**Six-axis robot arm with suction gripper, for sheet blanks**

**Who and why**
- Press shops that run their own lines in three shifts and repair them with their own fitters.
- They lift large blanks from stack to machine by crane or by hand. It is slow and it hurts people.

**What it must do**
- Floor-mounted arm: 150 kg at the tool flange, gripper included; 3.2 m reach to the wrist centre.
- Blanks of 2.1 × 0.7 m and larger, up to 80 kg. Hold the blank through a power cut, and with one suction point leaking.
- Swing ±170°. Joint speeds from the base outwards: 100, 90, 90, 170, 120 and 190°/s.
- Lay blanks repeatably within 1 mm.
- 3 million picks before a major overhaul.

**Upkeep**
- Running again within an hour after a swing into its end stop.
- Gripper, and the lines that flex at the wrist, changed without rewiring the arm.
- Any joint can be freed by hand control with the drives off.

**Limits**
- At most 1,650 kg with gripper, for the customers' 2 t forklifts.
- Base and sockets within a 0.8 × 1.2 m plinth.
- IP54; oil mist and metal dust.
- Tool flange to ISO 9409-1-160.
- 400 V three-phase drives and 24 V come from a separate cabinet, which is another project. Air at 6 bar.

**Business**
- 3,000 a year.
- Build cost €30,000 without cabinet.
- We are a machine builder with bought-in castings. We can't grind gear teeth, and our mills hold castings only by screws.

**Design reasoning**

**Holding up a 3.2 m arm**

The load case that rules everything is the stretched arm. I put the shoulder 320 mm ahead of the swing axis and 780 mm up, with a 1,280 mm lower arm. The elbow sits 200 mm below the forearm's line, and the forearm is 1,592.5 mm long. With the shoulder at its 85° end the reach is 320 + 1,275 + 1,605 = 3,200 mm.

At 30° of shoulder lean, 150 kg at the flange hangs about 2.44 m ahead of the shoulder and asks 3,590 N m. With the arm's own weight I estimate 9,500 N m. A 29 N m servo motor through 265:1 at 88% gives 29 × 265 × 0.88 = 6,760 N m, so something must help. A bigger motor and reducer would cost more and load the frame more. A counterweight 0.8 m behind the shoulder would need about 350 kg at this lean and over twice that at full lean, which breaks the mass limit. A gas spring is lighter, but it leaks and needs charging, and the customer pays for that.

I take coil springs in a barrel that swings on trunnions behind the arm. Its rod pulls on a pin 230 mm from the shoulder. Four nested springs give just under 90 N/mm together and fit where one of the same rate and stress would be some 100 mm longer. They pull with about 19 kN when the arm is upright and 40 kN at full lean. At 30° the lever is 146 mm and the help about 3,200 N m; at 60° it is 223 mm and 6,900 N m. The outer spring, 24 mm wire on a 268 mm mean diameter, carries some 16.3 kN at full lean: 8 × 16,300 × 268 / (π × 24³) = 805 MPa, near 900 with the curvature of the wire. For 3 million picks that calls for shot-peened 54SiCr6.

The lower arm stands on one side only. A two-sided fork would be stiffer but heavier, and needs a second shoulder bearing. A parallel linkage would bring the elbow motor down, but it adds joints to maintain and limits how far the forearm folds. The one-sided arm is a ductile iron box about 246 × 298 mm in its closed middle, with 13 mm walls. Shoulder peak and balancer together, 23.7 kN m at full lean, stress it there to about 20 MPa. Stiffness rules there, not strength, and the hoses run inside. The ends, cut open for them, are still to be worked out.

**Six drives**

- Swing: 26 N m × 185 × 0.85 = 4,090 N m, 9,900 at peak. I estimate the stretched arm and load at 3,900 kg m², so it reaches 100°/s in 0.7 s.
- Elbow: 23 × 300 × 0.88 = 6,070 N m, against an estimated 5,490 with 150 kg at the flange and 5,810 with all of it at the cups. A 21 N m motor would give 5,540, about 5% short there.
- Forearm roll and wrist tilt: 1,460 and 1,260 N m. 150 kg in the plane of the cup lips, 416 mm from the wrist centre, asks 612.
- Flange: 6 × 121 × 0.85 = 617 N m. An 80 kg blank held 0.5 m off centre asks 392.

Axes 1, 2, 3 and 6 have bought cycloidal reducers, whose own main bearings carry the next link. The swing unit is hollow, so that the cables rise through its centre.

Cost decides axes 4 and 5. Both need a way for cables through the joint, and hollow reducers of that size are dear. I use three-stage spur trains, 17:83, 17:77 and then 17:92 or 17:79. Motor, pinion and both countershafts are the same on the two axes. The swing and shoulder motors share their flange and length, but the swing needs only 26 N m. Motor 5 sits in the wrist: driving it from the rear would need nested shafts just where the cables run.

**Fine play without ground teeth**

Case-hardened teeth grow and warp, and we can't grind them. I have them hobbed 0.06 to 0.08 mm thin and grind only the seats. The slow countershaft runs in two bushes bored 0.2 mm off centre. One hexagon spindle turns both from outside, with the cover on, until the last mesh just runs free. I expect about 2 arcmin of play, which is 0.5 mm at a cup 860 mm from the axis.

**Castings that bring their own clamping**

At 3,000 a year, drafted patterns and separate cores pay for the large links, in ductile iron. The mills hold castings only by screws, so the castings need holes for that. I use drain holes and screw holes where they serve, drill extra ones where they don't, and plug those that open into oil. The gear covers are gravity die-cast aluminium, the hood over the rear one is moulded ABS, and brackets and flat lids are laser-cut sheet. The gripper's two beams are sawn from slotted aluminium profile, so cups slide to suit a blank and nobody drills.

**Lines past the joints**

Power wires and a data cable rise through a 92 mm bore in axis 1, loose in braid, with 545 mm of length to share the twist. Two hoses loop past the shoulder, run inside the lower arm and arch over the elbow. The wrist's wires go in at the rear of the forearm and twist along its whole length. The air line and tool cable part at a coupler in the wrist and again at the gripper plate, so the loop that flexes most comes off alone.

The gripper has eight 125 mm cups on an ejector. Each cup has a 1.5 mm orifice, so one open cup should leave about −63 kPa, at which the other seven hold 7 × 410 = 2,870 N. An 80 kg blank weighs 785 N. The air valve is open at rest and the ejector has a non-return valve.

**When it hits the stop**

The swing ends on a 40 mm pin hanging from the frame, which meets a lug on the base at about 171°. Full motor torque puts 33 kN on it, 94 mm below the frame: 490 MPa. The pin is quenched and tempered but left tough, so a crash bends it. A bent pin would jam in a bore, so it lies in a slot open to the front and comes out with one screw.

**Building it**

Reducer onto the base, screwed from below, then guard tube, frame and shoulder drive, cradle and lower arm. The upper arm and the wrist are built on benches and bolted on complete. The balancer is assembled under a press, hung in its cradle and pinned. Undone by a fitter once unpinned, its rear plate would let fly 19 kN of springs, so three of its nine screws lose their hexagon as they are tightened. These three hold the plate alone, at 6.3 kN each of about 34 kN proof load, and are drilled out only under the press. Then come harnesses, covers, oil and zero-setting with a gauge pin. The resolver board and the brake-release buttons sit in a bay in the frame.

**Against the brief**

Two changes aren't in the model that follows yet, and hold up its release: a thicker stop pin for the swing, and plugs in the wrist for the flange motor's leads. The air tank with its check valve and the 24 V battery with its plug stand beside the arm and aren't in the model's parts list, so they must be ordered with each arm.

- 150 kg: not shown yet. On estimated loads the drives just lift it without end; short cycles are to be tested. Near 30° with the arm stretched, the shoulder drive must give about 6,240 N m, or 6,500 with gripper and blank weighing 150 kg together, against its 6,760. The swing's 26 N m motor could hold there (26 × 265 = 6,890), but with 6,060 N m not lift slowly for long. Gripper and 80 kg blank ask about 5,500. Shoulder and elbow motor have only about 4% in hand, so the arm is to be weighed before they are ordered, and they must grow if it is heavier. Both are drawn no longer than motors of 26 and 21 N m, which their maker has yet to confirm.
- Reach: met, 3,200 mm.
- Blank size: met; the cups span 1,845 × 593 mm of the smallest blank's 2,100 × 700. Hold in a power cut: on paper for about 3 minutes, by the valve's rest position and an air tank; past that only tight cups hold, so a longer cut with a leaking cup is a miss. The buyer is to be asked how long it must hold, and the tank sized for that. A power cut can stop the compressor too, so a 200 l tank with a check valve comes with the arm and stands ahead of the base, where the air valve can still vent the arm for service. From 6 down to 4 bar it gives 400 l of free air, and the ejector's 1.5 mm nozzle blows about 125 l/min. With a leaking cup that only buys time to prop the blank, and the hold at 4 bar is to be tested. One leaking cup: to be tested on oily sheet; on paper the factor is 3.7 against the weight alone. At full torque and reach the swing also drags the blank sideways with about 80 × 2.54 × 3.2 = 650 N, so the controller must keep its acceleration within the grip measured.
- Swing: met, ±170°.
- Speeds: the motors allow 130, 90, 90, 175, 204 and 198°/s, so axes 1, 4, 5 and 6 meet theirs. Axes 2 and 3 just reach 90, but lifting the full load at that speed is to be tested: 6,240 N m at 90°/s takes 11.1 kW from a 5.5 kW motor. Its short-time curve must allow that, or a stronger one is needed.
- 1 mm placing: to be tested, once the play of all six axes is added up at the cups.
- 3 million picks: to be tested. I watch the springs and the trunnion ball bearings, which see 20 kN each against a static rating of about 24; the fatigue life of both is to be worked out before release.
- One hour after a stop crash: missed at full stretch and speed, else to be tested; one screw holds the pin. The arm then brings 3,900 × 1.745² / 2 = 5,940 J, a motor that still drives adds its 9,900 N m through the whole bend, and the pin takes about 5,000 J. So it must be thicker, its size worked out with slot and lug so that ±170° stays free.
- Gripper and wrist lines: met for the gripper, its air line and its cable, by the two couplings, though a new cable gets its outer plug only once it is through the gland. Missed for the leads of the flange motor, which also flex at the wrist but run back through the arm in one piece. They need plugs in the wrist; room for these is to be worked out.
- Freeing joints: met. Each button works only with an enabling button held. A power cut takes the cabinet's 24 V and could leave someone pinned, so a 24 V battery of 2 Ah comes with the arm and hangs charged beside it. With the main switch off, it plugs into the power socket in place of the cabinet's cable and feeds only the buttons; at 0.65 A it holds the largest brake open for 3 hours. A plate above the buttons says to sling the arm first: with shoulder or elbow freed, it drops.
- Mass: met; I estimate 1,375 to 1,465 kg with gripper, of 1,650 allowed.
- Plinth: met, 720 × about 1,020 mm over the sockets, on 800 × 1,200.
- IP54: to be tested. The cable ways are open and drain, so protection rests on sealed motors and plugs, and on the board bay's gasket and grommet. Air valve and ejector have no rating yet and must be ordered with one.
- Flange: met, 200 mm with M12 on a 160 mm circle.
- €30,000: not costed; castings, reducers and motors are to be quoted first. Shared motors and gears, the spring balancer and sawn beams serve it; long milling of the arm housing, the stronger shoulder and elbow motors, the air tank and the 24 V battery work against it.

One more limit: past 95° of wrist tilt the controller must keep this wide gripper off the forearm.

design.py (build123d, millimetres) builds the pieces and their assembly, and ends with product, the parts list, where each made piece names the folder of its shop programs. Its other words: bodies: what moves as one, the first standing still; joins: how the copies of a body hold; joints: a tree, each at 0 in the pose drawn; loops: pins that close a linkage; couples: gears, screws, belts and cables; springs: their two ends; order: each copy with the way it comes from, and how far; show: about six seconds of the product at work; stands: false if it is held, hung or bolted down; mounted: what a wall, door or bench holds; yearly: how many are made in a year; spec: the ratings, loads, sizes and flows of such a product; drives: what moves each axis; tools: tool points with their payload; harnesses: wires and cables with their ends, holds and runs, cut to length; tolerances: datums, sizes and fits that matter, by piece. Part 1 of 6:

FILE: design.py
"""Six-axis industrial robot, 3.2 m reach, 150 kg payload, with a suction gripper for sheet blanks."""
import math
from functools import cache
from typing import NamedTuple

from build123d import *


# Links. Each link has its own frame: x to the robot's right, y forward, z up.
SHOULDER = (320, 780)  # axis 2: ahead of axis 1, over the floor
LOWER_ARM, ELBOW_RISE, FOREARM, HAND = 1280, 200, 1592.5, 200
POSE = {1: -21, 2: -7, 3: 11.5, 4: 3, 5: 79, 6: -21}
RANGE = {1: (-170, 170), 2: (-65, 85), 3: (-180, 70), 4: (-300, 300), 5: (-130, 130), 6: (-360, 360)}
SPEED = {1: 100, 2: 90, 3: 90, 4: 170, 5: 120, 6: 190}
PAYLOAD = 150
OVERRUN = 2  # degrees from the end of a range to its damper

# Shop
STOCK, DRAFT, LEAN = 4, 1.5, 1.1  # machining allowance and draft of the sand castings; the draft of their long faces
PLAY, LARGE_PLAY = 0.04, 0.16  # a spigot's clearance, off the shaft
PRESS = 0.0003  # interference of a bearing's ring, as a share of its diameter
GASKET, GASKET_GAP, FOAM, FOAM_GAP = 1, 0.8, 6, 4  # free and squeezed
PITCH = {3: 0.5, 4: 0.7, 5: 0.8, 6: 1, 8: 1.25, 10: 1.5, 12: 1.75, 16: 2, 20: 2.5, 24: 3}
CLEAR = {3: 3.4, 4: 4.5, 5: 5.5, 6: 6.6, 8: 9, 10: 11, 12: 13.5, 16: 17.5}
HEAD = {3: 5.5, 4: 7, 5: 8.5, 6: 10, 8: 13, 10: 16, 12: 18, 16: 24}  # ISO 4762
SOCKET = {3: 2.5, 4: 3, 5: 4, 6: 5, 8: 6, 10: 8, 12: 10, 16: 14}
TOOLING = 7  # holes by which a casting is screwed to the mill's plate
G8, G4 = (9.73, 0.907), (13.16, 1.337)  # G1/8 and G1/4 ports, ISO 228
DOWEL = (10, 24)  # clocks each link on the one that drives it
ZERO = 8  # reamed holes in both links of an axis, which a gauge pin lines up at its zero

# Base
BASE_R, DECK, RIB_TOP, COLLAR_TOP, BASE_WALL = 345, 170, 190, 205, 12
RIB_ANGLES, RIB_BOLT_R = [-24 + 12 * k for k in range(20)], 318
BOX_HALF, BOX_FRONT, BOX_REAR, BOX_TOP = 226, -338, -627, 192  # connector box
FOOT_TOP, FOOT_OUT = 42, 360
FLOOR_BOLTS = [(s * x, y) for s in (1, -1) for x, y in ((326, 210), (272, 276), (318, -290), (285, -355))]
SLEEVES = [(s * 330, 272) for s in (1, -1)]
BASE_CLAMP_Y, BASE_BRIDGE_TOP, BASE_EARTH_X, VALVE_X = -400, 40, 110, -150
EARTH_BAR, EARTH_PITCH, EARTH_BOLTS, EARTH_SEAT = (100, 12, 12), 9, [(44, 0), (-44, 0)], BASE_BRIDGE_TOP + 2  # it lies on a milled pad that is left bare
DATUM_PAD, DATUM_AT, DATUM_TOP, DATUM_BOLTS = (32, 16), (-219, -209), DECK + 8, [(22, 0), (-22, 0)]  # pad for the levelling gauge, under a cover
VALVE_BOLTS = [(17.5, 9), (-17.5, 9)]

# Axis 1
GEARBOX_R, GEARBOX_SEAT, GEARBOX_TOP = 205, 165, 300
GEARBOX_BOLT_R, FRAME_BOLT_R = 182, 172
DISC_BOLT_ANGLES = [136, 150, 164] + [240 + 13 * k for k in (0, 2, 3, 4, 5, 6, 8, 10, 12)]  # the frame's screws, class 12.9: closest together at the cradle
ROOT_BOLT_ANGLES = [84 + 8.5 * k for k in range(4)]  # four more hold the cheek down, from the floor of the board bay; an angle head drives them before the boards go in
GEAR_1 = (2.5, 17, 107)  # module, pinion, centre gear
MOTOR_1_ANGLE, MOTOR_1_SEAT = 200, 375
GUARD_D, GUARD_WAY, GUARD_WALL, GUARD_PILOT, GUARD_FLANGE, GUARD_SEAL = 100, 107, 4, 104, 8, (100, 120, 8)  # cable guard tube
DRAIN_1_ANGLE, DRAIN_1_LEVEL = 18, 208
ZERO_1_R, ZERO_1_ANGLE = 270, 144  # over a rib of the base
STOP_1_R, STOP_1_TOP, STOP_1_LUG = 300, 218, 22
# The stop pin of axis 1 lies in a slot that opens to the front: with its one screw undone it comes out, straight or bent.
# Its sleeve takes a run-on at jogging speed. The pin bears the motor's peak torque (490 MPa), and in a crash bends at 6,900 N m and takes 5 kJ.
STOP_1_SLOT, STOP_1_SCREW, STOP_1_FLAT, STOP_SLEEVE = (40.2, 60), 42, 17, (36, 50, 30)  # width and depth; over the slot's mouth; off the pin's axis; bore, outside, length
STOP_1_NOSE = 70  # half width of the frame round that slot: its walls stand while the pin bends
STOP_D, STOP_THREAD, STOP_LENGTH, LONG_STOP_LENGTH, DAMPER = 40, (27, 2), 70, 106, 25  # stop pins, and the height of their dampers

# Frame and cradle
DISC_R, DISC_TOP = 245, 370
CHEEK_R, CHEEK_LEFT, CHEEK_RIGHT, ROOT_LEFT, ROOT_REAR = 260, -20, 65, -88, 61
MOTOR_2_SEAT, REDUCER_2_SEAT, STOP_2_R = -72, 35, 270
BAY = [(96, 392, 14), (285, 392, 14), (405, 535, 14), (96, 535, 14)]  # board bay
BAY_FLOOR, BAY_WINDOW = 40, (-62, 14, 432, 512, 20)
ROOT_BOX, ROOT_RIGHT, ROOT_WALL = [(150, 344, 26), (276, 344, 26), (430, 528, 26), (150, 528, 26)], 138, 15  # closed box behind the bay, against the twist of axis 1
CRADLE_SEAT, CRADLE_FOOT_TOP, EAR_IN, EAR_OUT, EAR_R, EAR_CAP = 372, 418, 186, 237, 58, 5
CRADLE_FOOT = [(108, -296, 40), (150, -128, 40)]  # its corners, from the middle
# The cradle's bow, from its middle up to an ear: inner and outer point of each section, and its rear and front
BOW_ROWS = [((0, 432), (0, 380), -346, -214), ((62, 435), (78, 382), -352, -215), ((122, 457), (160, 406), -377, -220), ((167, 503), (215, 468), -400, -226),
            ((187, 560), (235, 552), -398, -236), ((189, 600), (235, 600), -394, -254), ((189, 665), (235, 665), -396, -292)]
CRADLE_BOLTS = [(x, y) for x in (135, 200, 265) for y in (-268, -165)]
CRADLE_DOWEL, CRADLE_DOWELS = (16, 40), [(x, -216) for x in (135, 265)]  # they take the balancer's pull

# Balancer
TRUNNION = (200, -349, 650)
CRANK_R, CRANK_ANGLE = 230, 194  # the eye's pin on the lower arm
SHELL_R, SHELL_BORE_R, SHELL_REAR, SHELL_FRONT, SHELL_END_WALL = 168, 154, -160, 315, 17
LOBE_R, LOBE_FLAT, LOBE_ARC, LOBE_BOLT_R, LOBE_ANGLES = 196, 173, 330, 179, (69, 189, 309)
REAR_PLATE, CAP_R, CAP_BOLT_R = 20, 104, 86
ROD_D, ROD_LENGTH, EYE_R, EYE_WIDTH, EYE_NECK = 50, 482, 50, 46, 95
SPRINGS = {"Outer": (24, 292, 4.9), "Second": (20, 234, 6.4), "Third": (16, 184, 8.3), "Inner": (12, 142, 10.5)}  # wire, outside, active coils: 88 N/mm in all, 5 apart and 8 from the shell; greased, with ground ends, and 22 or more short of solid at full stroke
SPRING_STEEL = "54SiCr6, hardened and tempered to 1750 MPa"  # peeled bar to EN 10089; the springs are shot-peened
SHELL_BEARING, EYE_BEARING = (40, 90, 23), (35, 72, 23)  # 6308 and 22207
SPRING_FREE, SPRING_STEP, SPRING_PLAY = 660, 5, 1  # the outer spring; each next one is shorter by a step at each end, and the steps centre them. 19 kN with the arm upright, 40 kN at most
GUIDE_SEAT, GUIDE_FACE, GUIDE_FLANGE, WIPER = 62, SHELL_FRONT + 9, 11, (ROD_D, 60, 7)
BREATHER_Y = -95  # under the shell's low end, where it also lets condensate out

# Lower arm: height, left and right side, half depth, chamfer at the right corners
ARM_ROWS = [(0, 168, 414, 172, 70), (220, 168, 415, 162, 60), (620, 169, 415, 149, 36), (1050, 172, 411, 139, 24), (1280, 174, 406, 145, 24)]
ARM_WALL = 13
HUB_R, HUB_FACE, HUB_FLOOR, HUB_RIM = 176, 150, 188, 252
HEAD_R, HEAD_FACE, HEAD_FLOOR = 152, 230, 274
ARM_CLAMP_LEVELS, ARM_CLAMP_SPAN, ARM_PAD = (730, 1030), 75, 389
STOP_3_R, STOP_3_ANGLE = 233, 35
ZERO_3_R = 177  # below axis 3

# Arm housing and upper arm: y along axis 4, from axis 3
CASE_BOTTOM, CASE_LEFT = -198, -303
GEAR_CASE = [(CASE_LEFT, 40, 45), (CASE_LEFT, -145, 45), *[(x, CASE_BOTTOM + abs(x) * math.tan(math.radians(LEAN)), *r) for x, *r in ((-190, 60), (0,), (164, 110))], (164, 167, 158), (-125, 161, 125)]
CASE_SPLIT, CASE_FLOOR, CASE_REAR, CASE_RIM = -240, -180, -285, 20
NOSE_R, NOSE_END, NOSE_PAD = 131, 340, 142
ELBOW_FLANGE_R, ELBOW_FACE, CONE_END = 186, 150, 70
SADDLE, SADDLE_HALF = [(-72, -60), (-72, -168, 12), (80, -238), (80, -60)], 108  # the gussets on both sides of the skirt
SKIRT, SKIRT_END, SKIRT_ROOM = (96, 91, -107, 66), -134, (78, 42)  # round motor 3: half width, depth below axis 3, top, corner; half size and corner inside
RECESS, RECESS_DEPTH = [(SKIRT_END - 10, -134), (50, -222, 6), (50, -241, 6), (SKIRT_END - 10, -246)], 7  # in the skirt's rear wall, under the gusset
SOCKET_NOTCH = (-76, 44)  # in its front wall: end and half height
HOOD_WALL, HOOD_PLAY, HOOD_RIM = 2.5, 1, CASE_SPLIT - 0.5  # the hood over the gear cover
HOOD_REAR = CASE_REAR - HOOD_PLAY - HOOD_WALL
LINER_D, SHAFT_REAR, SHAFT_END = 116, -270, 380
SHAFT_BORE, SHAFT_RELIEF = LINER_D + 0.3, (119, -155, 335)  # two bored seats: the liner is bonded in the front one and slides in the rear one. Diameter and ends of the cast bore between them
FRONT_BEARING, REAR_BEARING, FRONT_BEARING_AT = (160, 220, 38), (150, 210, 38), 265  # 32932 and 32930
# The gears and the rear bearing share one oil bath between two seals, filled with the arm level up to the plug in the left wall. The front bearing is greased through a nipple.
MIDDLE_SEAL, FRONT_SEAL, MIDDLE_SEAL_END, FRONT_SEAL_END = (150, 190, 15), (180, 220, 15), CASE_FLOOR + 56, NOSE_END - 16
ZERO_4, LINER = (NOSE_END - 8, 0), (LINER_D, 2, SHAFT_REAR + 85, SHAFT_END + 20)  # the tube that lines the shaft: outside, wall and ends
TUBE_R, TUBE_WALL, TUBE_FLANGE_R, TUBE_FLANGE, TUBE_BOLT_R, TUBE_SPIGOT = 91, 8, 120, 24, 107, 180
FUNNEL_D, FUNNEL_BORE, FUNNEL_SEAT, FUNNEL_NECK = 186, 104, 156, 154.4  # its neck snaps into the hood

# Spur trains of axes 4 and 5: module, pinion, wheel
FIRST, SECOND, LAST_MODULE, LAST_PINION = (1.5, 17, 83), (2, 17, 77), 3, 17
MAIN_TEETH = {4: 92, 5: 79}
TRAIN_WAYS = {4: (215.5, 148, 82), 5: (189.5, 145, 203.5)}  # from each shaft to the next, starting at the axis
GEAR_FLOOR, GEAR_ROOM, END_PLAY = 25, 62, 0.3
BACKLASH, FINE_BACKLASH = 0.08, 0.06  # off a tooth; in a train's last mesh
COVER_ROOM, COVER_DOWEL = GEAR_ROOM + END_PLAY, (8, 24)  # the covers bear on the iron, with flange sealant
SLOW_BEARING, FAST_BEARING = (25, 52, 15), (20, 47, 14)  # NJ205 and 6204
# The slow shaft runs in two eccentric bushes, which one hexagon spindle through its bore turns alike. With the cover on, the spindle is turned
# from outside until the last mesh just runs free (4 degrees change its play by 0.01), and locked by its sealing nut.
BUSH_D, BUSH_DEPTH, ECCENTRIC = 60, 19, 0.2
SPINDLE_FLATS, SPINDLE_THREAD, SPINDLE_WAY, SPINDLE_SEAT = 10, 8, 13, GEAR_FLOOR - 1  # the way through the shaft; the nut's seat, under the floor

# Wrist: y along the forearm, from axis 5
WRIST_REAR, FORK_HALF, FORK_ROOT, WRIST_FLOOR, WRIST_SPLIT, WRIST_RIM = -410, 95, -190, 120, 160, 17
CHEEKS = {1: (140, 118, -205), -1: (127, 114, -270)}  # right and left: front radius, rear radius, rear centre
WRIST_ROWS = [(WRIST_REAR - STOCK, -119, 119, 119, 116), (-392, -120, 119, 119, 114), (-355, -129, 124, 117, 100), (-300, -146, 138, 113, 80), (-256, -150, 148, 106, 62),
              (-227, -150, 150, 90, 46), (-204, -150, 150, 62, 30), (FORK_ROOT, -150, 150, 34, 20)]  # its body: place, left and right side, half height, corner
WRIST_COVER_DEPTH = {1: 45, -1: 38}
CROWN, CROWN_ARC = (47, 72, 80), (4, 23, 42, 61, 80)  # the gear cover's top: how much less its rear and front radius are, and how far its front draws back; the arc of an ellipse that leads up to it
CROWN_ROOM = [(-2, WRIST_RIM, WRIST_RIM, 0), (23, 19, 22, 26), (38, 45, 68, 80)]  # height and the same three
WRIST_WAY, WRIST_SPIGOT, WRIST_BOLT_R = 100, 116, 70  # the wrist is screwed on from inside the extender
TILT_BEARING = (100, 140, 16)
RETAINER, RETAINER_GAP = (128, 170, 8), 0.2  # clamps that bearing's split outer ring, which stands proud of its seat
STRIKER, STOP_PAD, STOP_5_X = (45, 93, 91), (46, 10, 4), 83.5  # half height, front and side of the tilt housing's lugs; the pads that they strike; their inner edge
ZERO_5, ZERO_6_R, MOTOR_5_TURN = (84, -36), 96, 7  # the motor is turned so that its screws clear the fast shaft's bearing
LEAD_POST, LINE_POSTS, POST_TOP, COUPLER_AT = (-175, -12), [(-278, 86), (12, 99)], 154, (-135, 52)  # in the cable room: for the clips of motor 6's leads and of the tool line, and its coupler
TILT_HALF, TILT_SIDE, TILT_REAR, TILT_FACE, TILT_R = 92, 81, -160, 95, 90
TILT_ROOM = (-70, 62, -59, 59, 22)
FLANGE_D, FLANGE_BOLT_R, FLANGE_RECESS = 200, 80, 100  # ISO 9409-1-160-11-M12

# Gripper: z out of the tool flange
ADAPTER, PLATE = 12, (420, 440, 15)
BEAM_LENGTH, BEAM_SIZE, BEAM_Y = 1810, 40, 200
CUP_X = {1: (-860, -335, 335, 860), -1: (-860, -300, 570, 860)}  # on the near and the far beam, slid to suit the blank
BRANCH_X = {1: (-350, 350), -1: (-275, 535)}  # each feeds the two cups at its end of a beam
CUP_D, HOLDER_D, HOLDER_DEPTH, STEM_D = 125, 52, 28, 12
# The ejector draws 65 l/min open and -85 kPa shut. One open cup lets in 17 l/min through its orifice and leaves -63 kPa, at which the
# other seven still hold 2,870 N. The switch is set to -72 kPa, so it reports HELD only with all eight cups sealed.
ORIFICE = 1.5


class Motor(NamedTuple):
    """A bought servo motor with brake and resolver: flange on z = 0, shaft toward +z."""
    square: float
    length: float
    cap: float
    pilot: float
    bolts: float
    screw: int
    shaft: float
    reach: float
    kw: float  # without end, at full speed
    rpm: int
    rated: float  # N m without end, from standstill to half speed
    peak: float
    amps: float  # at the rated torque; so wound, the back EMF stays under 350 V at full speed
    kg: float
    sockets: str  # sealed round ones, on the side or in the end cover


LARGE = Motor(190, 322, 24, 130, 74, 12, 38, 36, 5.5, 4000, 26, 63, 18, 27, "side")
STRONG = LARGE._replace(rated=29, amps=20.1, kg=30)  # for the shoulder
MEDIUM = Motor(142, 235, 10, 130, 58, 10, 28, 40, 5, 4500, 23, 50, 18, 17.5, "side")
SMALL = Motor(120, 210, 18, 80, 46, 8, 28, 33, 3, 3500, 13, 30, 8, 11, "end")
TINY = Motor(100, 165, 16, 70, 38, 6, 19, 30, 1.5, 4000, 6, 15, 4.2, 6, "end")
MOTORS = {1: LARGE, 2: STRONG, 3: MEDIUM, 4: SMALL, 5: SMALL, 6: TINY}


class Reducer(NamedTuple):
    """A bought cycloidal reducer with its main bearings: the case's flange seats on z = 0, the output faces +z."""
    flange_r: float
    flange: float
    body_r: float
    spigot_r: float
    spigot: float
    face: float
    out_r: float
    case_bolts: tuple  # radius, count, thread, grip
    out_bolts: tuple  # radius, count, thread
    motor_at: float
    ratio: float
    kg: float


REDUCERS = {
    2: Reducer(225, 30, 185, 185, 8, HUB_FACE - REDUCER_2_SEAT, 160, (206, 24, 12, 17), (135, 18, 16), MOTOR_2_SEAT - REDUCER_2_SEAT, 265, 88),
    3: Reducer(160, 45, 133, 128, 32, HEAD_FACE - ELBOW_FACE, 118, (146, 20, 12, 45), (100, 16, 12), -32, 300, 46),
    6: Reducer(90, 66, 72, 68, 25, 70, 60, (80, 12, 8, 44), (36, 8, 10), -25, 121, 13),
}


# ---------------------------------------------------------------- sketches and features

def polar(r, angle, centre=(0, 0)):
    return (centre[0] + r * math.cos(math.radians(angle)), centre[1] + r * math.sin(math.radians(angle)))


def ring(r, count, centre=(0, 0), start=None):
    """Evenly spaced points on a circle, the first one half a step round unless a start is given."""
    return [polar(r, (180 / count if start is None else start) + 360 * k / count, centre) for k in range(count)]


def corners(a, b, centre=(0, 0)):
    return [(centre[0] + s * a, centre[1] + t * b) for s, t in ((1, 1), (-1, 1), (-1, -1), (1, -1))]


def spot(axis, level, point):
    """A point of the plane across an axis: (y, z) across X, (x, z) across Y, (x, y) across Z."""
    u, v = point
    return {"X": (level, u, v), "Y": (u, level, v), "Z": (u, v, level)}[axis[-1]]


def way(side):
    return spot(side, -1 if side[0] == "-" else 1, (0, 0))


def seat(side, level, point=(0, 0)):
    """The place on a face that looks toward side, with z out of the face."""
    return Plane(spot(side, level, point), x_dir=spot(side, 0, (1, 0)), z_dir=way(side)).location


def outline(points):
    """A polygon; a third number rounds that corner."""
    clockwise = sum(p[0] * q[1] - p[1] * q[0] for p, q in zip(points, [*points[1:], points[0]])) < 0
    with BuildSketch() as sketch:
        Polygon(*[p[:2] for p in points[::-1 if clockwise else 1]], align=None)
        for p in points:
            if len(p) > 2:
                fillet(sketch.vertices().sort_by_distance((p[0], p[1], 0))[0], p[2])
    return sketch.sketch


def oblong(u0, u1, v0, v1, r=0):
    return outline([(u, v, r) if r else (u, v) for u, v in ((u0, v0), (u1, v0), (u1, v1), (u0, v1))])


def lean(height):
    return height * math.tan(math.radians(LEAN))


def leaning(u0, u1, half, r=0):
    """The corners of an oblong whose sides lean in from a parting at v = 0."""
    upper = [(u1 - lean(half), half), (u0 + lean(half), half)]
    return [(*p, r) if r and p[1] else p for p in ((u1, 0), *upper, (u0, 0), *[(u, -v) for u, v in upper[::-1]])]


def swapped(points):
    return [(v, u, *r) for u, v, *r in points]


def stadium(a, b, width):
    with BuildSketch() as sketch:
        SlotCenterPoint(((a[0] + b[0]) / 2, (a[1] + b[1]) / 2), b, width)
    return sketch.sketch


def disc(r, centre=(0, 0)):
    with BuildSketch() as sketch:
        with Locations(centre):
            Circle(r)
    return sketch.sketch


def inset(shape, amount):
    with BuildSketch() as sketch:
        add(shape)
        offset(amount=-amount)
    return sketch.sketch


def across(axis, level):
    return {"X": Plane.YZ.offset(level), "Y": Plane.XZ.offset(-level), "Z": Plane.XY.offset(level)}[axis]


def slab(shape, axis, start, end, draft=0, edge=0):
    """A sketch extruded along an axis, with draft, and the edge of its far end rounded."""
    with BuildPart() as part:
        extrude(shape, abs(end - start), taper=draft)
        if edge:
            fillet(part.faces().sort_by(Axis.Z)[-1].edges(), edge)
        if (end > start) == (axis == "Y"):
            mirror(about=Plane.XY, mode=Mode.REPLACE)
    return across(axis, start) * part.part


def spun(profile, axis="Z", centre=(0, 0)):
    """A profile of (radius, level) revolved about an axis."""
    with BuildPart() as part:
        revolve(Plane.XZ * outline(profile), Axis.Z)
    return part.part if (axis, centre) == ("Z", (0, 0)) else seat("+" + axis, 0, centre) * part.part


def lofted(axis, sections, ruled=False):
    with BuildPart() as part:
        loft([across(axis, level) * shape for level, shape in sections], ruled=ruled)
    return part.part


def blend(part, shape, radius):
    """Adds a shape to a casting, with a fillet where the two meet."""
    add(shape)
    fillet(part.edges(Select.NEW), radius)


def along_rim(shape, distance, count, shift=0.5):
    """Evenly spaced points at a distance inside an outline."""
    rim = inset(shape, distance).face().outer_wire()
    return [(round(p.X, 1), round(p.Y, 1)) for p in (rim.position_at((k + shift) / count) for k in range(count))]


def outward(shape, points, amount):
    """Points moved toward the nearest place of an outline."""
    rim = shape.face().outer_wire()
    return [tuple(p + (rim.closest_points(p)[0] - p).normalized() * amount)[:2] for p in map(Vector, points)]


class Cut(NamedTuple):
    """A machined feature, at each of some points on a face.

    plane: the rectangle between two points is milled down to level. face: so is a ring from core to d, and groove: one between walls.
    bore: a round pocket, depth deep, from a hole of diameter core. slot: d wide, from its round end at the first point out to the second. drill, ream, tap: holes."""
    kind: str
    name: str
    side: str
    level: float
    at: list
    d: float = 0
    depth: float = 0
    core: float = 0
    over: float = 0  # metal that stands above level
    lead: float = 0  # lead-in chamfer
    pitch: float = 0
    frame: Location = Location()
    point: float = 0  # height of the drill's point
    ground: bool = False  # ground in line with its opposite


def tooling(side, level, points, depth, head=20):
    """Holes by which a casting is screwed to the table, with the heads sunk under a face that is milled."""
    raw = level + STOCK * sum(way(side))
    return [Cut("drill", "tooling holes", side, raw, points, head, STOCK + 7, point=0.3 * head), Cut("drill", "tooling holes", side, raw, points, TOOLING, depth)]


def housed(size, depth=0):
    """Diameter and depth of the seat for a bearing's outer ring."""
    return round(size[1] * (1 - PRESS), 2), depth or size[2]


def journal(size):
    """Radius of the seat for a bearing's inner ring."""
    return round(size[0] * (1 + PRESS), 2) / 2


def stop_hole(side, level, point):
    return Cut("tap", "stop pin", side, level, [point], STOP_THREAD[0], 37, pitch=STOP_THREAD[1])


def dowel_holes(side, level, points, dowel=DOWEL, milled=False):
    """Each of two pieces takes half of a dowel."""
    return Cut("ream", "dowels", side, level, points, dowel[0], dowel[1] / 2 + 0.5, point=0 if milled else 0.3 * dowel[0])


def zero_hole(side, level, point, depth, milled=False, **more):
    return Cut("ream", "zero gauge", side, level, [point], ZERO, depth, point=0 if milled else 0.3 * ZERO, **more)


def drilled(cut):
    """Diameter and depth to which a hole is drilled."""
    if cut.kind == "tap":
        pitch = cut.pitch or PITCH[cut.d]
        return round((cut.d - pitch) * 20) / 20, cut.depth + 2 * pitch
    return (cut.d - 0.3, cut.depth + (not cut.point)) if cut.kind == "ream" else (cut.d, cut.depth)


def cutter(cut):
    """What one feature takes away, about z, with its mouth on z = 0."""
    r, top = cut.d / 2, cut.over + 1
    if cut.kind in ("face", "groove"):
        return spun([(cut.core / 2, 0), (r, 0), (r, top), (cut.core / 2, top)])
    wall = [(0, -cut.depth - cut.point), (r, -cut.depth)]
    if cut.kind in ("tap", "ream") and not cut.point:
        d, depth = drilled(cut)
        wall = [(0, -depth), (d / 2, -depth), (d / 2, -cut.depth), (r, -cut.depth)]
    mouth = [(r, -cut.lead), (r + cut.lead, 0), (r + cut.lead, top)] if cut.lead else [(r, top)]
    return spun([*wall, *mouth, (0, top)])


def machined(blank, cuts):
    """A blank with its machined features."""
    tools = []
    for cut in cuts:
        if cut.kind == "plane":
            (u0, v0), (u1, v1) = cut.at
            tools.append(slab(oblong(u0, u1, v0, v1), cut.side[1], cut.level, cut.level + sum(way(cut.side)) * (cut.over + 1)))
        elif cut.kind == "slot":
            tools.append(slab(stadium(*cut.at, cut.d), cut.side[1], cut.level + sum(way(cut.side)), cut.level - sum(way(cut.side)) * cut.depth))
        else:
            tool = cutter(cut)
            tools += [cut.frame * seat(cut.side, cut.level, p) * tool for p in cut.at]
    with BuildPart() as part:
        add(blank, clean=False)
        if tools:
            add(tools, mode=Mode.SUBTRACT)
    return part.part


def hollow(outside, room):
    with BuildPart() as part:
        add(outside)
        add(room, mode=Mode.SUBTRACT)
    return part.part


def motor_bolts(motor, centre=(0, 0)):
    return corners(motor.bolts, motor.bolts, centre)


def train_centres(axis):
    """Slow countershaft, fast countershaft and motor of a spur train."""
    gaps = (LAST_MODULE * (LAST_PINION + MAIN_TEETH[axis]) / 2, SECOND[0] * sum(SECOND[1:]) / 2, FIRST[0] * sum(FIRST[1:]) / 2)
    points = [(0, 0)]
    for gap, angle in zip(gaps, TRAIN_WAYS[axis]):
        points.append(polar(gap, angle, points[-1]))
    return points[1:]


def bush_centre(axis):
    return polar(ECCENTRIC, TRAIN_WAYS[axis][0] - 90, train_centres(axis)[0])


def bush_seat(axis, side, level):
    return Cut("bore", "seat of the bearing bush", side, level, [bush_centre(axis)], BUSH_D, BUSH_DEPTH, lead=0.5)


def spindle_hole(axis, side, level):
    """The setting spindle's way out through the gear room's floor, and the seat of its nut."""
    s, back = sum(way(side)), {"+": "-", "-": "+"}[side[0]] + side[1]
    return [Cut("drill", "setting spindle", side, level - s * BUSH_DEPTH, [bush_centre(axis)], SPINDLE_THREAD + 0.2, 9),
            Cut("bore", "spot face for the spindle nut", back, level - s * (SPINDLE_SEAT + 2), [bush_centre(axis)], 18, 2)]


MIDDLE, SIDE = [(0, 0)], {1: "+X", -1: "-X"}


# ---------------------------------------------------------------- base

BASE_BOLTS = ring(GEARBOX_BOLT_R, 12)
GUARD_BOLTS = ring(61, 6)
OUTPUT_DOWELS = {1: polar(FRAME_BOLT_R, 60), 2: (135, 0), 3: (100, 0), 6: (49, 0)}  # on each reducer's output
BASE_COVER_BOLTS = [(s * x, y) for s in (1, -1) for x, y in ((115, BOX_FRONT - 9), (195, BOX_REAR + 9))]
CONNECTOR_LEVEL = 95
CONNECTOR_BOLTS = corners(185, 65, (0, CONNECTOR_LEVEL))
BASE_CUTS = [
    zero_hole("+Z", RIB_TOP, polar(ZERO_1_R, ZERO_1_ANGLE), 14),
    Cut("plane", "sole", "-Z", 0, [(-380, BOX_REAR - 20), (380, 380)], over=STOCK),
    Cut("bore", "washer seats", "-Z", 135, BASE_BOLTS, 33, 2),
    Cut("bore", "gearbox seat", "+Z", DECK, MIDDLE, 2 * GEARBOX_R, DECK - GEARBOX_SEAT, core=250, lead=1),
    Cut("drill", "gearbox screws", "+Z", GEARBOX_SEAT, BASE_BOLTS, CLEAR[16], 30),
    Cut("plane", "rim of the connector box", "+Z", BOX_TOP, [(-270, BOX_REAR - 20), (270, BOX_FRONT + 8)], over=STOCK),
    Cut("tap", "cover screws", "+Z", BOX_TOP, BASE_COVER_BOLTS, 6, 14),
    Cut("bore", "floor bolt seats", "+Z", FOOT_TOP, FLOOR_BOLTS, 48, 2),
    Cut("drill", "floor bolts M24", "+Z", FOOT_TOP, FLOOR_BOLTS, 25, FOOT_TOP + 1),
    Cut("ream", "locating sleeves", "-Z", 0, SLEEVES, 25, 22, point=7.5),
    Cut("tap", "stop block screws", "+Z", RIB_TOP, [polar(RIB_BOLT_R, a) for a in RIB_ANGLES], 10, 16),
    Cut("tap", "cable clamp", "+Z", BASE_BRIDGE_TOP, [(0, BASE_CLAMP_Y)], 8, 20),
    Cut("plane", "earth pad", "+Z", EARTH_SEAT, corners(EARTH_BAR[0] / 2 + 4, 14, (BASE_EARTH_X, BASE_CLAMP_Y))[::2], over=2),
    Cut("tap", "earth bar", "+Z", EARTH_SEAT, [(BASE_EARTH_X + x, BASE_CLAMP_Y) for x, _ in EARTH_BOLTS], 6, 16),
    Cut("plane", "datum pad", "+Z", DATUM_TOP, corners(DATUM_PAD[0] + 2, DATUM_PAD[1] + 2, DATUM_AT)[::2], over=2),
    Cut("tap", "datum cover", "+Z", DATUM_TOP, [(DATUM_AT[0] + x, DATUM_AT[1]) for x, _ in DATUM_BOLTS], 6, 12),
    Cut("tap", "air valve", "+Z", BASE_BRIDGE_TOP, [(VALVE_X + x, BASE_CLAMP_Y + y) for x, y in VALVE_BOLTS], 3, 9),
    Cut("tap", "connector plate", "-Y", BOX_REAR, CONNECTOR_BOLTS, 6, 19),
]


@cache
def base_outside():
    with BuildPart() as part:
        add(spun([(0, -STOCK), (BASE_R + 12, -STOCK), (BASE_R, DECK, 14), (0, DECK)]))
        add(slab(outline([(-228, -350, 20), (228, -350, 20), (318, -225, 20), (318, -110, 20), (-318, -110, 20), (-318, -225, 20)]), "Z", -STOCK, DECK - 6, 3, 8))
        add(slab(oblong(-BOX_HALF - 4, BOX_HALF + 4, BOX_REAR - 6, BOX_FRONT + 4, 22), "Z", -STOCK, BOX_TOP + STOCK, 1.1))
        split(bisect_by=across("Y", BOX_REAR), keep=Keep.BOTTOM)
        for s in (1, -1):
            add(slab(oblong(s * 190, s * FOOT_OUT, 150, 312, 28), "Z", -STOCK, FOOT_TOP, 3, 6))
            add(slab(oblong(s * 215, s * FOOT_OUT, -392, -225, 28), "Z", -STOCK, FOOT_TOP, 3, 6))
        rib = slab(oblong(232, BASE_R - 3, -16, 16, 13), "Z", DECK - 14, RIB_TOP, 7, 4)
        with Locations(*[Rot(0, 0, a) for a in RIB_ANGLES]):
            add(rib)
        collar = spun([(GEARBOX_R + 3, DECK - 4), (248, DECK - 4), (243, COLLAR_TOP, 22), (GEARBOX_R + 5, COLLAR_TOP, 4)])
        gaps = ((-84, -36), (DRAIN_1_ANGLE - 6, DRAIN_1_ANGLE + 6))
        add(hollow(collar, [slab(outline([polar(150, a), polar(330, a), polar(330, b), polar(150, b)]), "Z", COLLAR_TOP + 5, DECK - 8, 5) for a, b in gaps]))
        add(slab(oblong(-52, 48, -268, -GEARBOX_R - 6, 10), "Z", DECK - 4, COLLAR_TOP + 8, 4, 4))
        add(slab(oblong(-STOP_1_LUG, STOP_1_LUG, -STOP_1_R - 11, -STOP_1_R + 50, 5), "Z", DECK - 4, STOP_1_TOP, DRAFT, 4))  # stop lug of axis 1
        add(slab(outline([(*p, 6) for p in corners(DATUM_PAD[0] + 1, DATUM_PAD[1] + 1, DATUM_AT)]), "Z", DECK - 8, DATUM_TOP + 2, 3))
    return part.part


@cache
def base_room():
    with BuildPart() as part:
        add(spun([(0, -10), (BASE_R, -10), (BASE_R - BASE_WALL, DECK - 15, 10), (228, DECK - 15, 8), (212, 135, 8), (128, 135), (128, DECK + 20), (0, DECK + 20)]))
        rib = slab(outline([(216, 160), (360, 160), (360, -12), (325, -12), (216, 120)]), "Y", -6, 6)
        with Locations(*[Rot(0, 0, a) for a in (-12, 45, 135, 192)]):
            add(rib, mode=Mode.SUBTRACT)
        add(slab(outline([(-198, -360, 10), (198, -360, 10), (298, -221, 10), (298, -130, 10), (180, -130, 10), (90, -215, 10), (-90, -215, 10), (-180, -130, 10), (-298, -130, 10), (-298, -221, 10)]), "Z", -10, DECK - 19, 0, 8))
        add(slab(oblong(-BOX_HALF + BASE_WALL, BOX_HALF - BASE_WALL, BOX_REAR + 17, BOX_FRONT - 17, 10), "Z", -10, BOX_TOP + 25))
        add(slab(oblong(-170, 170, CONNECTOR_LEVEL - 52, CONNECTOR_LEVEL + 52, 15), "Y", BOX_REAR - 10, BOX_REAR + 25))
        add(slab(oblong(BASE_CLAMP_Y - 17, BASE_CLAMP_Y + 17, 10, BASE_BRIDGE_TOP, 3), "X", -BOX_HALF, BOX_HALF), mode=Mode.SUBTRACT)  # bridge for the cable clamp
        add(slab(outline([(*p, 4) for p in corners(EARTH_BAR[0] / 2 + 2, 10, (BASE_EARTH_X, BASE_CLAMP_Y))]), "Z", BASE_BRIDGE_TOP, EARTH_SEAT + 2, 5), mode=Mode.SUBTRACT)
        add(slab(outline([(-150, DECK), (-60, 118, 20), (60, 118, 20), (150, DECK)]), "Y", -STOP_1_R - 9, -STOP_1_R + 9), mode=Mode.SUBTRACT)  # rib under the stop lug
    return part.part


def make_base():
    return machined(hollow(base_outside(), base_room()), BASE_CUTS)


# ---------------------------------------------------------------- frame and cradle

MOTOR_1 = polar(GEAR_1[0] * sum(GEAR_1[1:]) / 2, MOTOR_1_ANGLE)
DISC_BOLTS, ROOT_BOLTS = [[polar(FRAME_BOLT_R, a) for a in angles] for angles in (DISC_BOLT_ANGLES, ROOT_BOLT_ANGLES)]
FRAME_BOLT_SEAT, FRAME_SIDE = 354, 314
ROOT_BOLT_SEAT, ROOT_SEAT_CUTTER = 358, 100  # a side cutter reaches this seat over the bay's sill
GEAR_ROOM_1, ZERO_1_LUG, ZERO_2 = 341, 340, (240, 76)  # the room's ceiling; the lug's top; radius and angle
BAY_BOLTS = [(86, 420), (86, 520), (130, 545), (250, 545), (370, 545), (378, 487), (325, 424)]
BOARD_AT, BOARD_SIZE = (195, 460), (190, 110)  # measurement board
BOARD_BOLTS = corners(BOARD_SIZE[0] / 2 - 6, BOARD_SIZE[1] / 2 - 6) + [(0, s * (BOARD_SIZE[1] / 2 - 6)) for s in (1, -1)]
BATTERY_AT = (329, 513)
FRAME_PLUGS = [polar(168, a, SHOULDER) for a in (60, 300)]
DISC_PLUG = [(105, -50)]  # the oil of axis 1 is filled in here until it wets the centre gear's face
SHOULDER_CLAMP, RISER_ANGLE = (300, 275, 590), (-10, -33)
CHEEK_CLAMP = (82, 585)  # keeps the hoses off the balancer where they come down from axis 1
STOP_1_WAY = [(0, STOP_1_R + (STOP_1_SLOT[0] - STOP_D) / 2), (0, STOP_1_R + 52)]
DAMPERS_2 = [Pos(0, *SHOULDER) * Rot(-RANGE[2][k] - s * OVERRUN, 0, 0) * Pos(101, s * (STOP_D / 2 + DAMPER), STOP_2_R) * Rot(90 * s, 0, 0) for k, s in ((0, -1), (1, 1))]
FRAME_CUTS = [
    Cut("drill", "drain holes", "+Z", DISC_TOP, [polar(203, a) for a in (24, 38, 140, 154, 256, 280)], TOOLING, 27),
    *tooling("-Z", GEARBOX_TOP, DISC_BOLTS, 84, 16),
    Cut("drill", "tooling holes", "+X", CHEEK_RIGHT, [polar(240, a, SHOULDER) for a in (20, 33, 46, 59, 90, 105, 120, 196, 210, 224, 318, 332)], TOOLING, 87),
    Cut("plane", "top datum pad", "+Z", SHOULDER[1] + CHEEK_R - 2, [(-30, 270), (75, 370)], over=2),
    Cut("plane", "side datum pads", "+X", FRAME_SIDE, [(-300, 320), (70, 480)], over=STOCK),
    Cut("face", "underside", "-Z", GEARBOX_TOP, MIDDLE, 396, core=290, over=STOCK),
    Cut("bore", "gearbox register", "-Z", GEARBOX_TOP, MIDDLE, 304, 6, core=294, lead=1),
    Cut("slot", "slot for the stop pin", "-Z", GEARBOX_TOP, STOP_1_WAY, *STOP_1_SLOT, core=STOP_D - 2 * STOCK),
    Cut("tap", "screw of the stop pin", "+Y", STOP_1_R - STOP_D / 2, [(0, GEARBOX_TOP + STOP_1_SCREW)], 10, 21),
    Cut("plane", "motor 1 seat", "+Z", MOTOR_1_SEAT, corners(100.5, 99, (MOTOR_1[0] - 1.5, MOTOR_1[1]))[::2], over=STOCK),
    Cut("plane", "cradle seat", "+Z", CRADLE_SEAT, [(30, -320), (360, -110)], over=STOCK),
    Cut("bore", "motor 1 pilot", "+Z", MOTOR_1_SEAT, [MOTOR_1], LARGE.pilot, 9, core=60, lead=1),
    Cut("bore", "seal seat", "-Z", GEAR_ROOM_1, MIDDLE, *GUARD_SEAL[1:], core=GUARD_WAY),
    dowel_holes("-Z", GEARBOX_TOP, [OUTPUT_DOWELS[1]]),
    dowel_holes("+Z", CRADLE_SEAT, CRADLE_DOWELS, CRADLE_DOWEL),
    zero_hole("+Z", ZERO_1_LUG, polar(ZERO_1_R, ZERO_1_ANGLE), ZERO_1_LUG - GEARBOX_TOP),
    zero_hole("+X", CHEEK_RIGHT, polar(*ZERO_2, SHOULDER), CHEEK_RIGHT - CHEEK_LEFT + 1),
    Cut("tap", "holes for extra stops", "+X", CHEEK_RIGHT, [polar(240, a, SHOULDER) for a in (136, 152)], 8, 16),
    Cut("tap", "motor 1 screws", "+Z", MOTOR_1_SEAT, motor_bolts(LARGE, MOTOR_1), 12, 23),
    Cut("bore", "gearbox screw seats", "+Z", DISC_TOP, DISC_BOLTS, 26, DISC_TOP - FRAME_BOLT_SEAT, over=5),
    Cut("drill", "gearbox screws", "+Z", FRAME_BOLT_SEAT, DISC_BOLTS, CLEAR[12], 55),
    Cut("slot", "screw seat in the bay", "-X", ROOT_LEFT + 18, [(y, ROOT_BOLT_SEAT + ROOT_SEAT_CUTTER / 2) for y in (149, 185)], ROOT_SEAT_CUTTER, 101),
    Cut("drill", "gearbox screws", "-Z", GEARBOX_TOP, ROOT_BOLTS, CLEAR[12], ROOT_BOLT_SEAT - GEARBOX_TOP + 1),
    Cut("tap", "cradle screws", "+Z", CRADLE_SEAT, CRADLE_BOLTS, 16, 33),
    Cut("tap", "cable bracket", "+Z", DISC_TOP, [(RISER_ANGLE[0] + s * 13, RISER_ANGLE[1] - 49) for s in (1, -1)], 8, 15),
    Cut("tap", "filler", "+Z", DISC_TOP, DISC_PLUG, 20, 32, pitch=1.5),
    Cut("face", "reducer seat", "+X", REDUCER_2_SEAT, [SHOULDER], 442, core=356, over=STOCK),
    Cut("bore", "room for the reducer", "+X", CHEEK_RIGHT, [SHOULDER], 452, CHEEK_RIGHT - REDUCER_2_SEAT, core=444),
    Cut("bore", "reducer register", "+X", REDUCER_2_SEAT, [SHOULDER], 370, 10, core=360, lead=1),
    Cut("tap", "reducer screws", "+X", REDUCER_2_SEAT, ring(206, 24, SHOULDER), 12, 27),
    Cut("tap", "shoulder bracket", "+X", ROOT_RIGHT, [(SHOULDER_CLAMP[1] + s * 22, 430) for s in (1, -1)], 8, 18),
    Cut("tap", "hose clamp", "+X", CHEEK_RIGHT, [CHEEK_CLAMP], 8, 18),
    Cut("face", "motor 2 seat", "-X", MOTOR_2_SEAT, [SHOULDER], 290, core=110, over=STOCK),
    Cut("bore", "motor 2 pilot", "-X", MOTOR_2_SEAT, [SHOULDER], LARGE.pilot, 36, core=118, lead=1),
    Cut("tap", "motor 2 screws", "-X", MOTOR_2_SEAT, motor_bolts(LARGE, SHOULDER), 12, 23),
    Cut("tap", "bay cover", "-X", ROOT_LEFT, BAY_BOLTS, 6, 14),
    Cut("tap", "board standoffs", "-X", BAY_FLOOR, [(BOARD_AT[0] + u, BOARD_AT[1] + v) for u, v in BOARD_BOLTS], 4, 11),
    Cut("tap", "battery", "-X", BAY_FLOOR, [(BATTERY_AT[0] + s * 31, BATTERY_AT[1]) for s in (1, -1)], 4, 11),
    Cut("bore", "oil plug seats", "-X", CHEEK_LEFT, FRAME_PLUGS, 27, 1, over=12),
    Cut("tap", "oil plugs", "-X", CHEEK_LEFT + 1, FRAME_PLUGS, 20, 28, pitch=1.5),
    *[Cut("tap", "damper", "+Z", 0, MIDDLE, 8, 24, frame=place) for place in DAMPERS_2],
]


@cache
def frame_outside():
    with BuildSketch() as cheek:
        add(disc(CHEEK_R, SHOULDER))
        add(outline([(ROOT_REAR, 335), (285, 335), polar(CHEEK_R - 2, -38, SHOULDER), (ROOT_REAR, SHOULDER[1])]))
        fillet(cheek.vertices().filter_by(lambda v: 500 < v.Y < 775), 300)
    with BuildPart() as part:
        add(slab(cheek.sketch, "X", 0, CHEEK_RIGHT, DRAFT, 7))
        add(slab(cheek.sketch, "X", 0, CHEEK_LEFT, DRAFT, 12))
        blend(part, slab(disc(148, SHOULDER), "X", CHEEK_LEFT + 2, MOTOR_2_SEAT - STOCK, 8, 5), 8)
        add(slab(outline([(ROOT_REAR + 3, 338, 14), (283, 338, 14), (478, 566, 22), (ROOT_REAR + 3, 566, 22)]), "X", 0, ROOT_LEFT, 2, 7))
        add(slab(outline(ROOT_BOX), "X", CHEEK_RIGHT - 8, ROOT_RIGHT, DRAFT, 8))
        add(spun([(0, GEARBOX_TOP - STOCK), (192, GEARBOX_TOP - STOCK), (192, GEARBOX_TOP), (DISC_R - 11, GEARBOX_TOP), (DISC_R, 314, 8), (DISC_R, 348, 12), (DISC_R - 30, DISC_TOP, 12), (0, DISC_TOP)]))
        add(slab(oblong(-DISC_R - 1, MOTOR_1[0] + 97, MOTOR_1[1] - 97, MOTOR_1[1] + 97, 24), "Z", MOTOR_1_SEAT + STOCK, 306, 0, 10))
        add(slab(outline([(50, -300, 50), (318, -300, 60), (318, -120, 80), (225, 0, 44), (50, -120, 44)]), "Z", DISC_TOP - 1, 322, 0, 36))
        add(slab(oblong(70, 308, -292, -126, 45), "Z", DISC_TOP - 4, CRADLE_SEAT + STOCK))
        add(slab(oblong(-STOP_1_NOSE, STOP_1_NOSE, 190, STOP_1_R + 38, 18), "Z", GEARBOX_TOP, GEARBOX_TOP + STOP_1_SLOT[1] + 14, 0, 10))  # nose for the stop pin
        add(Rot(0, 0, ZERO_1_ANGLE) * slab(oblong(215, ZERO_1_R + 16, -16, 16, 14), "Z", GEARBOX_TOP + 2, ZERO_1_LUG))  # lug for the zero gauge
        add(slab(outline([(205, 340), (238, 340), (FRAME_SIDE + 3, 452), (FRAME_SIDE + 3, 470), (299, 470, 6)]), "Y", -45, 55))  # wing that fends off the hoses
        with Locations(*DAMPERS_2):
            add(slab(oblong(-32, 32, -52, 0, 8), "X", -117, 23, 0, 5))
    return part.part

@cache
def frame_room():
    """Gear rooms of axes 1 and 2, and the board bay."""
    with BuildPart() as part:
        add(spun([(0, 280), (148, 280), (148, GEAR_ROOM_1, 8), (GUARD_WAY / 2, GEAR_ROOM_1), (GUARD_WAY / 2, 390), (0, 390)]))
        add(slab(disc(32, MOTOR_1), "Z", 308, 390))
        add(spun([(0, -90), (61, -90), (61, -38), (118, -38, 10), (128, 5, 10), (181, 5, 6), (181, REDUCER_2_SEAT + STOCK), (222, REDUCER_2_SEAT + STOCK), (222, 80), (0, 80)], "X", SHOULDER))
        add(slab(outline(BAY), "X", ROOT_LEFT - 12, BAY_FLOOR, 0, 5))
        add(slab(oblong(100, 262, ROOT_BOLT_SEAT + STOCK, 420, 22), "X", ROOT_LEFT + 16, BAY_FLOOR - 6, 0, 5))
        add(slab(inset(oblong(*BAY_WINDOW), -6), "Y", 79, 110))
        add(slab(inset(outline(ROOT_BOX), ROOT_WALL), "X", CHEEK_RIGHT, ROOT_RIGHT - ROOT_WALL, 0, 5) & slab(disc(600), "Z", DISC_TOP + 2, 600))
        add(slab(oblong(176, 226, DISC_TOP + 2, 442, 20), "X", CHEEK_RIGHT + 20, ROOT_RIGHT + 12))  # holds the box's core, and drains it
        add(slab(outline([(79, 520), (213, 520), (79, 690, 10)]), "X", -4, BAY_FLOOR - 6))
        for start, sweep in ((-12, 88), (104, 80), (216, 80)):  # lightens the foot from below
            revolve(Rot(0, 0, start) * (Plane.XZ * oblong(192, 229, 270, 345, 6)), Axis.Z, sweep)
        add(slab(oblong(*BAY_WINDOW), "Y", ROOT_REAR - 12, 105))
        add(slab(stadium(*STOP_1_WAY, STOP_D - 2 * STOCK), "Z", GEARBOX_TOP - 20, GEARBOX_TOP + STOP_1_SLOT[1] - 2))
    return part.part


def make_frame():
    return machined(hollow(frame_outside(), frame_room()), FRAME_CUTS)


EAR_BOSSES, EAR_BOSS = [(-325, 574), (-273, 574), (-297, 510), (-257, 510)], 243
CRADLE_BOLT_SEAT, EAR_LOCK = 412, 207
EAR_LOCKS = Pos(TRUNNION) * Rot(-55, 0, 0)  # the pins' set screws go in from the front
CRADLE_CUTS = [
    *[Cut("drill", "holes for cable brackets", side, TRUNNION[0] + s * EAR_BOSS, EAR_BOSSES, TOOLING, 80) for s, side in SIDE.items()],
    *tooling("-Z", CRADLE_SEAT, corners(32, 60, (TRUNNION[0], -220)), 68),
    Cut("plane", "foot", "-Z", CRADLE_SEAT, [(40, -330), (360, -110)], over=STOCK),
    Cut("bore", "screw seats", "+Z", BOW_ROWS[0][0][1], CRADLE_BOLTS[::2], 27, BOW_ROWS[0][0][1] - CRADLE_BOLT_SEAT, over=8),
    Cut("bore", "screw seats", "+Z", CRADLE_FOOT_TOP, CRADLE_BOLTS[1::2], 27, CRADLE_FOOT_TOP - CRADLE_BOLT_SEAT, over=2),
    Cut("drill", "screws", "-Z", CRADLE_SEAT, CRADLE_BOLTS, CLEAR[16], 42),
    dowel_holes("-Z", CRADLE_SEAT, CRADLE_DOWELS, CRADLE_DOWEL, milled=True),
    *[cut for s, side in SIDE.items() for cut in (
        Cut("face", "ear", side, TRUNNION[0] + s * EAR_OUT, [TRUNNION[1:]], 2 * EAR_R + 4, over=3),
        Cut("bore", "pin seat", side, TRUNNION[0] + s * EAR_OUT, [TRUNNION[1:]], 48, EAR_OUT - EAR_IN + 1, lead=1, ground=True))],
    Cut("tap", "set screws", "+Z", EAR_R + 1, [(s * EAR_LOCK, 0) for s in SIDE], 10, 39, frame=EAR_LOCKS),
]


def bow_section(s, inner, outer, rear, front):
    """It narrows outward, for the pattern's draft."""
    a, b = [Vector(TRUNNION[0] + s * x, 0, z) for x, z in (inner, outer)]
    depth, out = (b - a).length, (b - a).normalized()
    return Plane(a, x_dir=out, z_dir=out.cross(Vector(0, 1, 0))) * outline([(0, rear, 9), (depth, rear + 4, 15), (depth, front - 4, 15), (0, front, 9)])


@cache
def cradle_outside():
    x = TRUNNION[0]
    with BuildPart() as part:
        loft([bow_section(-1, *row) for row in BOW_ROWS[:0:-1]] + [bow_section(1, *row) for row in BOW_ROWS])
        add(slab(outline([(x + s * u, y, r) for s in SIDE for u, y, r in CRADLE_FOOT[::s]]), "Z", CRADLE_SEAT - STOCK, CRADLE_FOOT_TOP, 2, 18))
        for s in SIDE:
            add(slab(disc(EAR_R + 1, TRUNNION[1:]), "X", x + s * EAR_IN, x + s * (EAR_OUT + 3), LEAN))
            for point in EAR_BOSSES:
                add(slab(disc(16, point), "X", x + s * (EAR_BOSS - 36), x + s * EAR_BOSS, 5, 3))
    return part.part


def make_cradle():
    return machined(cradle_outside(), CRADLE_CUTS)


# ---------------------------------------------------------------- lower arm

CRANK = polar(CRANK_R, CRANK_ANGLE)
ELBOW = (0, LOWER_ARM)
EYE_PIN_BOLTS = [(0, 28), (0, -28)]
FORK = (TRUNNION[0] - 26, TRUNNION[0] + 28, 256)  # inner faces of the fork for the balancer's eye, and its outer face
FORK_PAD, FORK_RELIEF = 54, 2  # the pads that are milled to the inner faces, and how far they stand out
HEAD_PLUGS = [(0, LOWER_ARM + 62), (12, LOWER_ARM - 4)]
ARM_CLAMP_BOLTS = [(s * ARM_CLAMP_SPAN, z) for z in ARM_CLAMP_LEVELS for s in (1, -1)]
ARM_SPARE_HOLES = [(s * 42, z) for z in (1030, 1075, 1105) for s in (1, -1)]
ARM_GUARD_HOLES, ARM_GUARD_BOSS = [(s * 120, 1162) for s in (1, -1)], 403  # at the upper window's corners
ARM_SPOTS, ARM_BOSS, STOP_2_SEAT = (404, 412), 414, 164  # spot faces at the lower clamp, and on the bosses
DAMPERS_3 = [seat(side, s * 141, (202, LOWER_ARM - 138)) for side, s in (("-Y", -1), ("+Y", 1))]
ARM_CUTS = [
    *tooling("-X", HUB_FACE, [polar(152, a) for a in (220, 260, 320)], 50),
    *tooling("-X", HEAD_FACE, [polar(124, a, ELBOW) for a in (45, 90, 135)], 54),
    Cut("face", "shoulder face", "-X", HUB_FACE, MIDDLE, 2 * HUB_R + 6, core=170, over=STOCK),
    Cut("bore", "shoulder register", "-X", HUB_FACE, MIDDLE, 200, 7, core=176, lead=1),
    Cut("drill", "shoulder screws", "-X", HUB_FACE, ring(135, 18), CLEAR[16], 44),
    Cut("face", "elbow face", "-X", HEAD_FACE, [ELBOW], 288, core=130, over=STOCK),
    Cut("bore", "elbow register", "-X", HEAD_FACE, [ELBOW], 160, 7, core=136, lead=1),
    Cut("drill", "elbow screws", "-X", HEAD_FACE, ring(100, 16, ELBOW), CLEAR[12], 50),
    Cut("face", "stop pin seat", "-X", STOP_2_SEAT, [(0, STOP_2_R)], 66, over=2),
    dowel_holes("-X", HUB_FACE, [OUTPUT_DOWELS[2]]),
    dowel_holes("-X", HEAD_FACE, [(OUTPUT_DOWELS[3][0], LOWER_ARM)]),
    zero_hole("-X", ARM_ROWS[1][1], polar(*ZERO_2), 19),
    zero_hole("-X", ARM_ROWS[3][1], (0, LOWER_ARM - ZERO_3_R), 10),
    stop_hole("-X", STOP_2_SEAT, (0, STOP_2_R)),
    Cut("bore", "shoulder screw seats", "+X", HUB_FLOOR + 2, ring(135, 18), 27, 2),
    Cut("bore", "elbow screw seats", "+X", HEAD_FLOOR + 2, ring(100, 16, ELBOW), 22, 2),
    Cut("bore", "oil plug seats", "+X", HEAD_FLOOR + 14, HEAD_PLUGS, 28, 2),
    Cut("tap", "oil plugs", "+X", HEAD_FLOOR + 12, HEAD_PLUGS, 20, 48, pitch=1.5),
    Cut("bore", "eye pin collar", "+X", FORK[2] + 2, [CRANK], 72, 2),
    Cut("bore", "eye pin seat", "+X", FORK[2], [CRANK], 40, FORK[2] - FORK[1] + STOCK, lead=1, ground=True),
    Cut("drill", "eye pin", "+X", FORK[0], [CRANK], 25, 26, ground=True),
    *[Cut("face", "fork", side, level, [CRANK], FORK_PAD + 4, over=STOCK - 1) for side, level in (("+X", FORK[0]), ("-X", FORK[1]))],
    Cut("tap", "eye pin screws", "+X", FORK[2], [(CRANK[0] + y, CRANK[1] + z) for y, z in EYE_PIN_BOLTS], 6, 14),
    Cut("bore", "spot faces", "+X", ARM_SPOTS[0] + 6, ARM_CLAMP_BOLTS[:2], 22, 6, over=3),
    Cut("bore", "spot faces", "+X", ARM_BOSS, ARM_CLAMP_BOLTS[2:], 18, ARM_BOSS - ARM_SPOTS[1]),
    *[Cut("drill", "clamp bar screws", "+X", level, ARM_CLAMP_BOLTS[2 * k:2 * k + 2], CLEAR[10], level - ARM_PAD + 3) for k, level in enumerate(ARM_SPOTS)],
    Cut("tap", "holes for equipment", "+X", ARM_BOSS, ARM_SPARE_HOLES, 10, 29),
    Cut("tap", "holes for a hose guard", "+X", ARM_GUARD_BOSS, ARM_GUARD_HOLES, 6, 10),
    *[Cut("tap", "damper", "+Z", 0, MIDDLE, 8, 24, frame=place) for place in DAMPERS_3],
]


def arm_beam(wall):
    sections = []
    for z, left, right, half, cut in ARM_ROWS:
        left, right, half, r = left + wall, right - wall, half - wall, 20 - wall / 2
        side = [(right - 7, half - cut, r), (right - 7 - cut, half, r), (left + 6 + 0.7 * cut, half, r), (left + 6, half - 0.7 * cut, r)]
        sections.append((z, outline([(right, 0, 250), *side, (left, 0, 250), *[(x, -y, r) for x, y, r in side[::-1]]])))
    return lofted("Z", sections)


def arm_windows():
    """The two scoops that open the arm's right side for the hoses."""
    with BuildPart() as part:
        add(slab(outline([(HUB_RIM, -220), (450, -220), (450, 190), (325, 178, 90), (HUB_RIM, 60, 120)]), "Y", -220, 220))
        add(slab(outline([(282, 1460), (326, 1262, 200), (385, 1190, 60), (450, 1178), (450, 1460)]), "Y", -220, 220))
        add(slab(disc(128, (0, LOWER_ARM - 12)), "X", 330, 445))
    return part.part


@cache
def arm_outside():
    with BuildPart() as part:
        add(arm_beam(0))
        with Locations(*DAMPERS_3):
            add(slab(oblong(-25, 25, -25, 25, 8), "Z", -30, 0))
        add(slab(disc(168, ELBOW), "X", 150, 252), mode=Mode.SUBTRACT)  # room for the elbow's reducer
        add(spun([(0, HUB_FACE + 10), (90, HUB_FACE + 10), (96, HUB_FACE - STOCK), (HUB_R, HUB_FACE - STOCK), (HUB_R, 290), (0, 290)], "X"))
        add(spun([(0, HEAD_FACE + 12), (70, HEAD_FACE + 12), (76, HEAD_FACE - STOCK), (140, HEAD_FACE - STOCK), (140, 244, 3), (HEAD_R, 246, 6), (HEAD_R, 345), (0, 345)], "X", ELBOW))
        add(slab(disc(141, (0, LOWER_ARM - 12)), "X", 399, ARM_BOSS - 1, 0, 3))  # bead along the upper window
        add(arm_windows(), mode=Mode.SUBTRACT)
        add([slab(oblong(s * y0, s * y1, z0, z1, 12), "X", 401, ARM_BOSS, 5) for s in (1, -1) for y0, y1, z0, z1 in ((29, 55, 1062, 1118), (28, 89, 1016, 1044))])  # bosses
        add([slab(disc(10, point), "X", 382, ARM_GUARD_BOSS, 5) for point in ARM_GUARD_HOLES])
        lug = outline([polar(165, CRANK_ANGLE - 28), (*polar(60, CRANK_ANGLE - 40, CRANK), 40), (*polar(60, CRANK_ANGLE + 40, CRANK), 40), polar(165, CRANK_ANGLE + 28)])
        for s, outer, inner in ((1, HUB_FACE + 1, FORK[0]), (-1, FORK[2] + 2, FORK[1])):
            add(slab(lug, "X", outer, inner - s * FORK_RELIEF))
            add(slab(disc(FORK_PAD / 2, CRANK), "X", inner - s * FORK_RELIEF, inner + s * (STOCK - 1)))
        add(slab(disc(31, (0, STOP_2_R)), "X", STOP_2_SEAT - 2, 175))
    return part.part


@cache
def arm_room():
    with BuildPart() as part:
        add(arm_beam(ARM_WALL))
        add(slab(disc(185), "X", 150, HUB_FLOOR + 2), mode=Mode.SUBTRACT)
        add(slab(disc(168 + ARM_WALL, ELBOW), "X", 150, HEAD_FLOOR + 2), mode=Mode.SUBTRACT)
        add(slab(disc(HUB_R - ARM_WALL), "X", 275, HUB_FLOOR + 2))
        add(slab(disc(HEAD_R - ARM_WALL, ELBOW), "X", 335, HEAD_FLOOR + 2))
        for point in HEAD_PLUGS:
            add(slab(disc(26, point), "X", HEAD_FLOOR, HEAD_FLOOR + 14, 15, 3), mode=Mode.SUBTRACT)
        add(slab(disc(30, (0, STOP_2_R)), "X", 175, 218, 5, 3), mode=Mode.SUBTRACT)
        add(slab(oblong(-175, 175, STOP_2_R - 12, STOP_2_R + 12), "X", 175, 213), mode=Mode.SUBTRACT)  # rib behind the stop pin
        for z in ARM_CLAMP_LEVELS:
            add(slab(oblong(-100, 100, z - 20, z + 20, 6), "X", ARM_PAD, 420), mode=Mode.SUBTRACT)
    return part.part


def make_lower_arm():
    return machined(hollow(arm_outside(), arm_room()), ARM_CUTS)
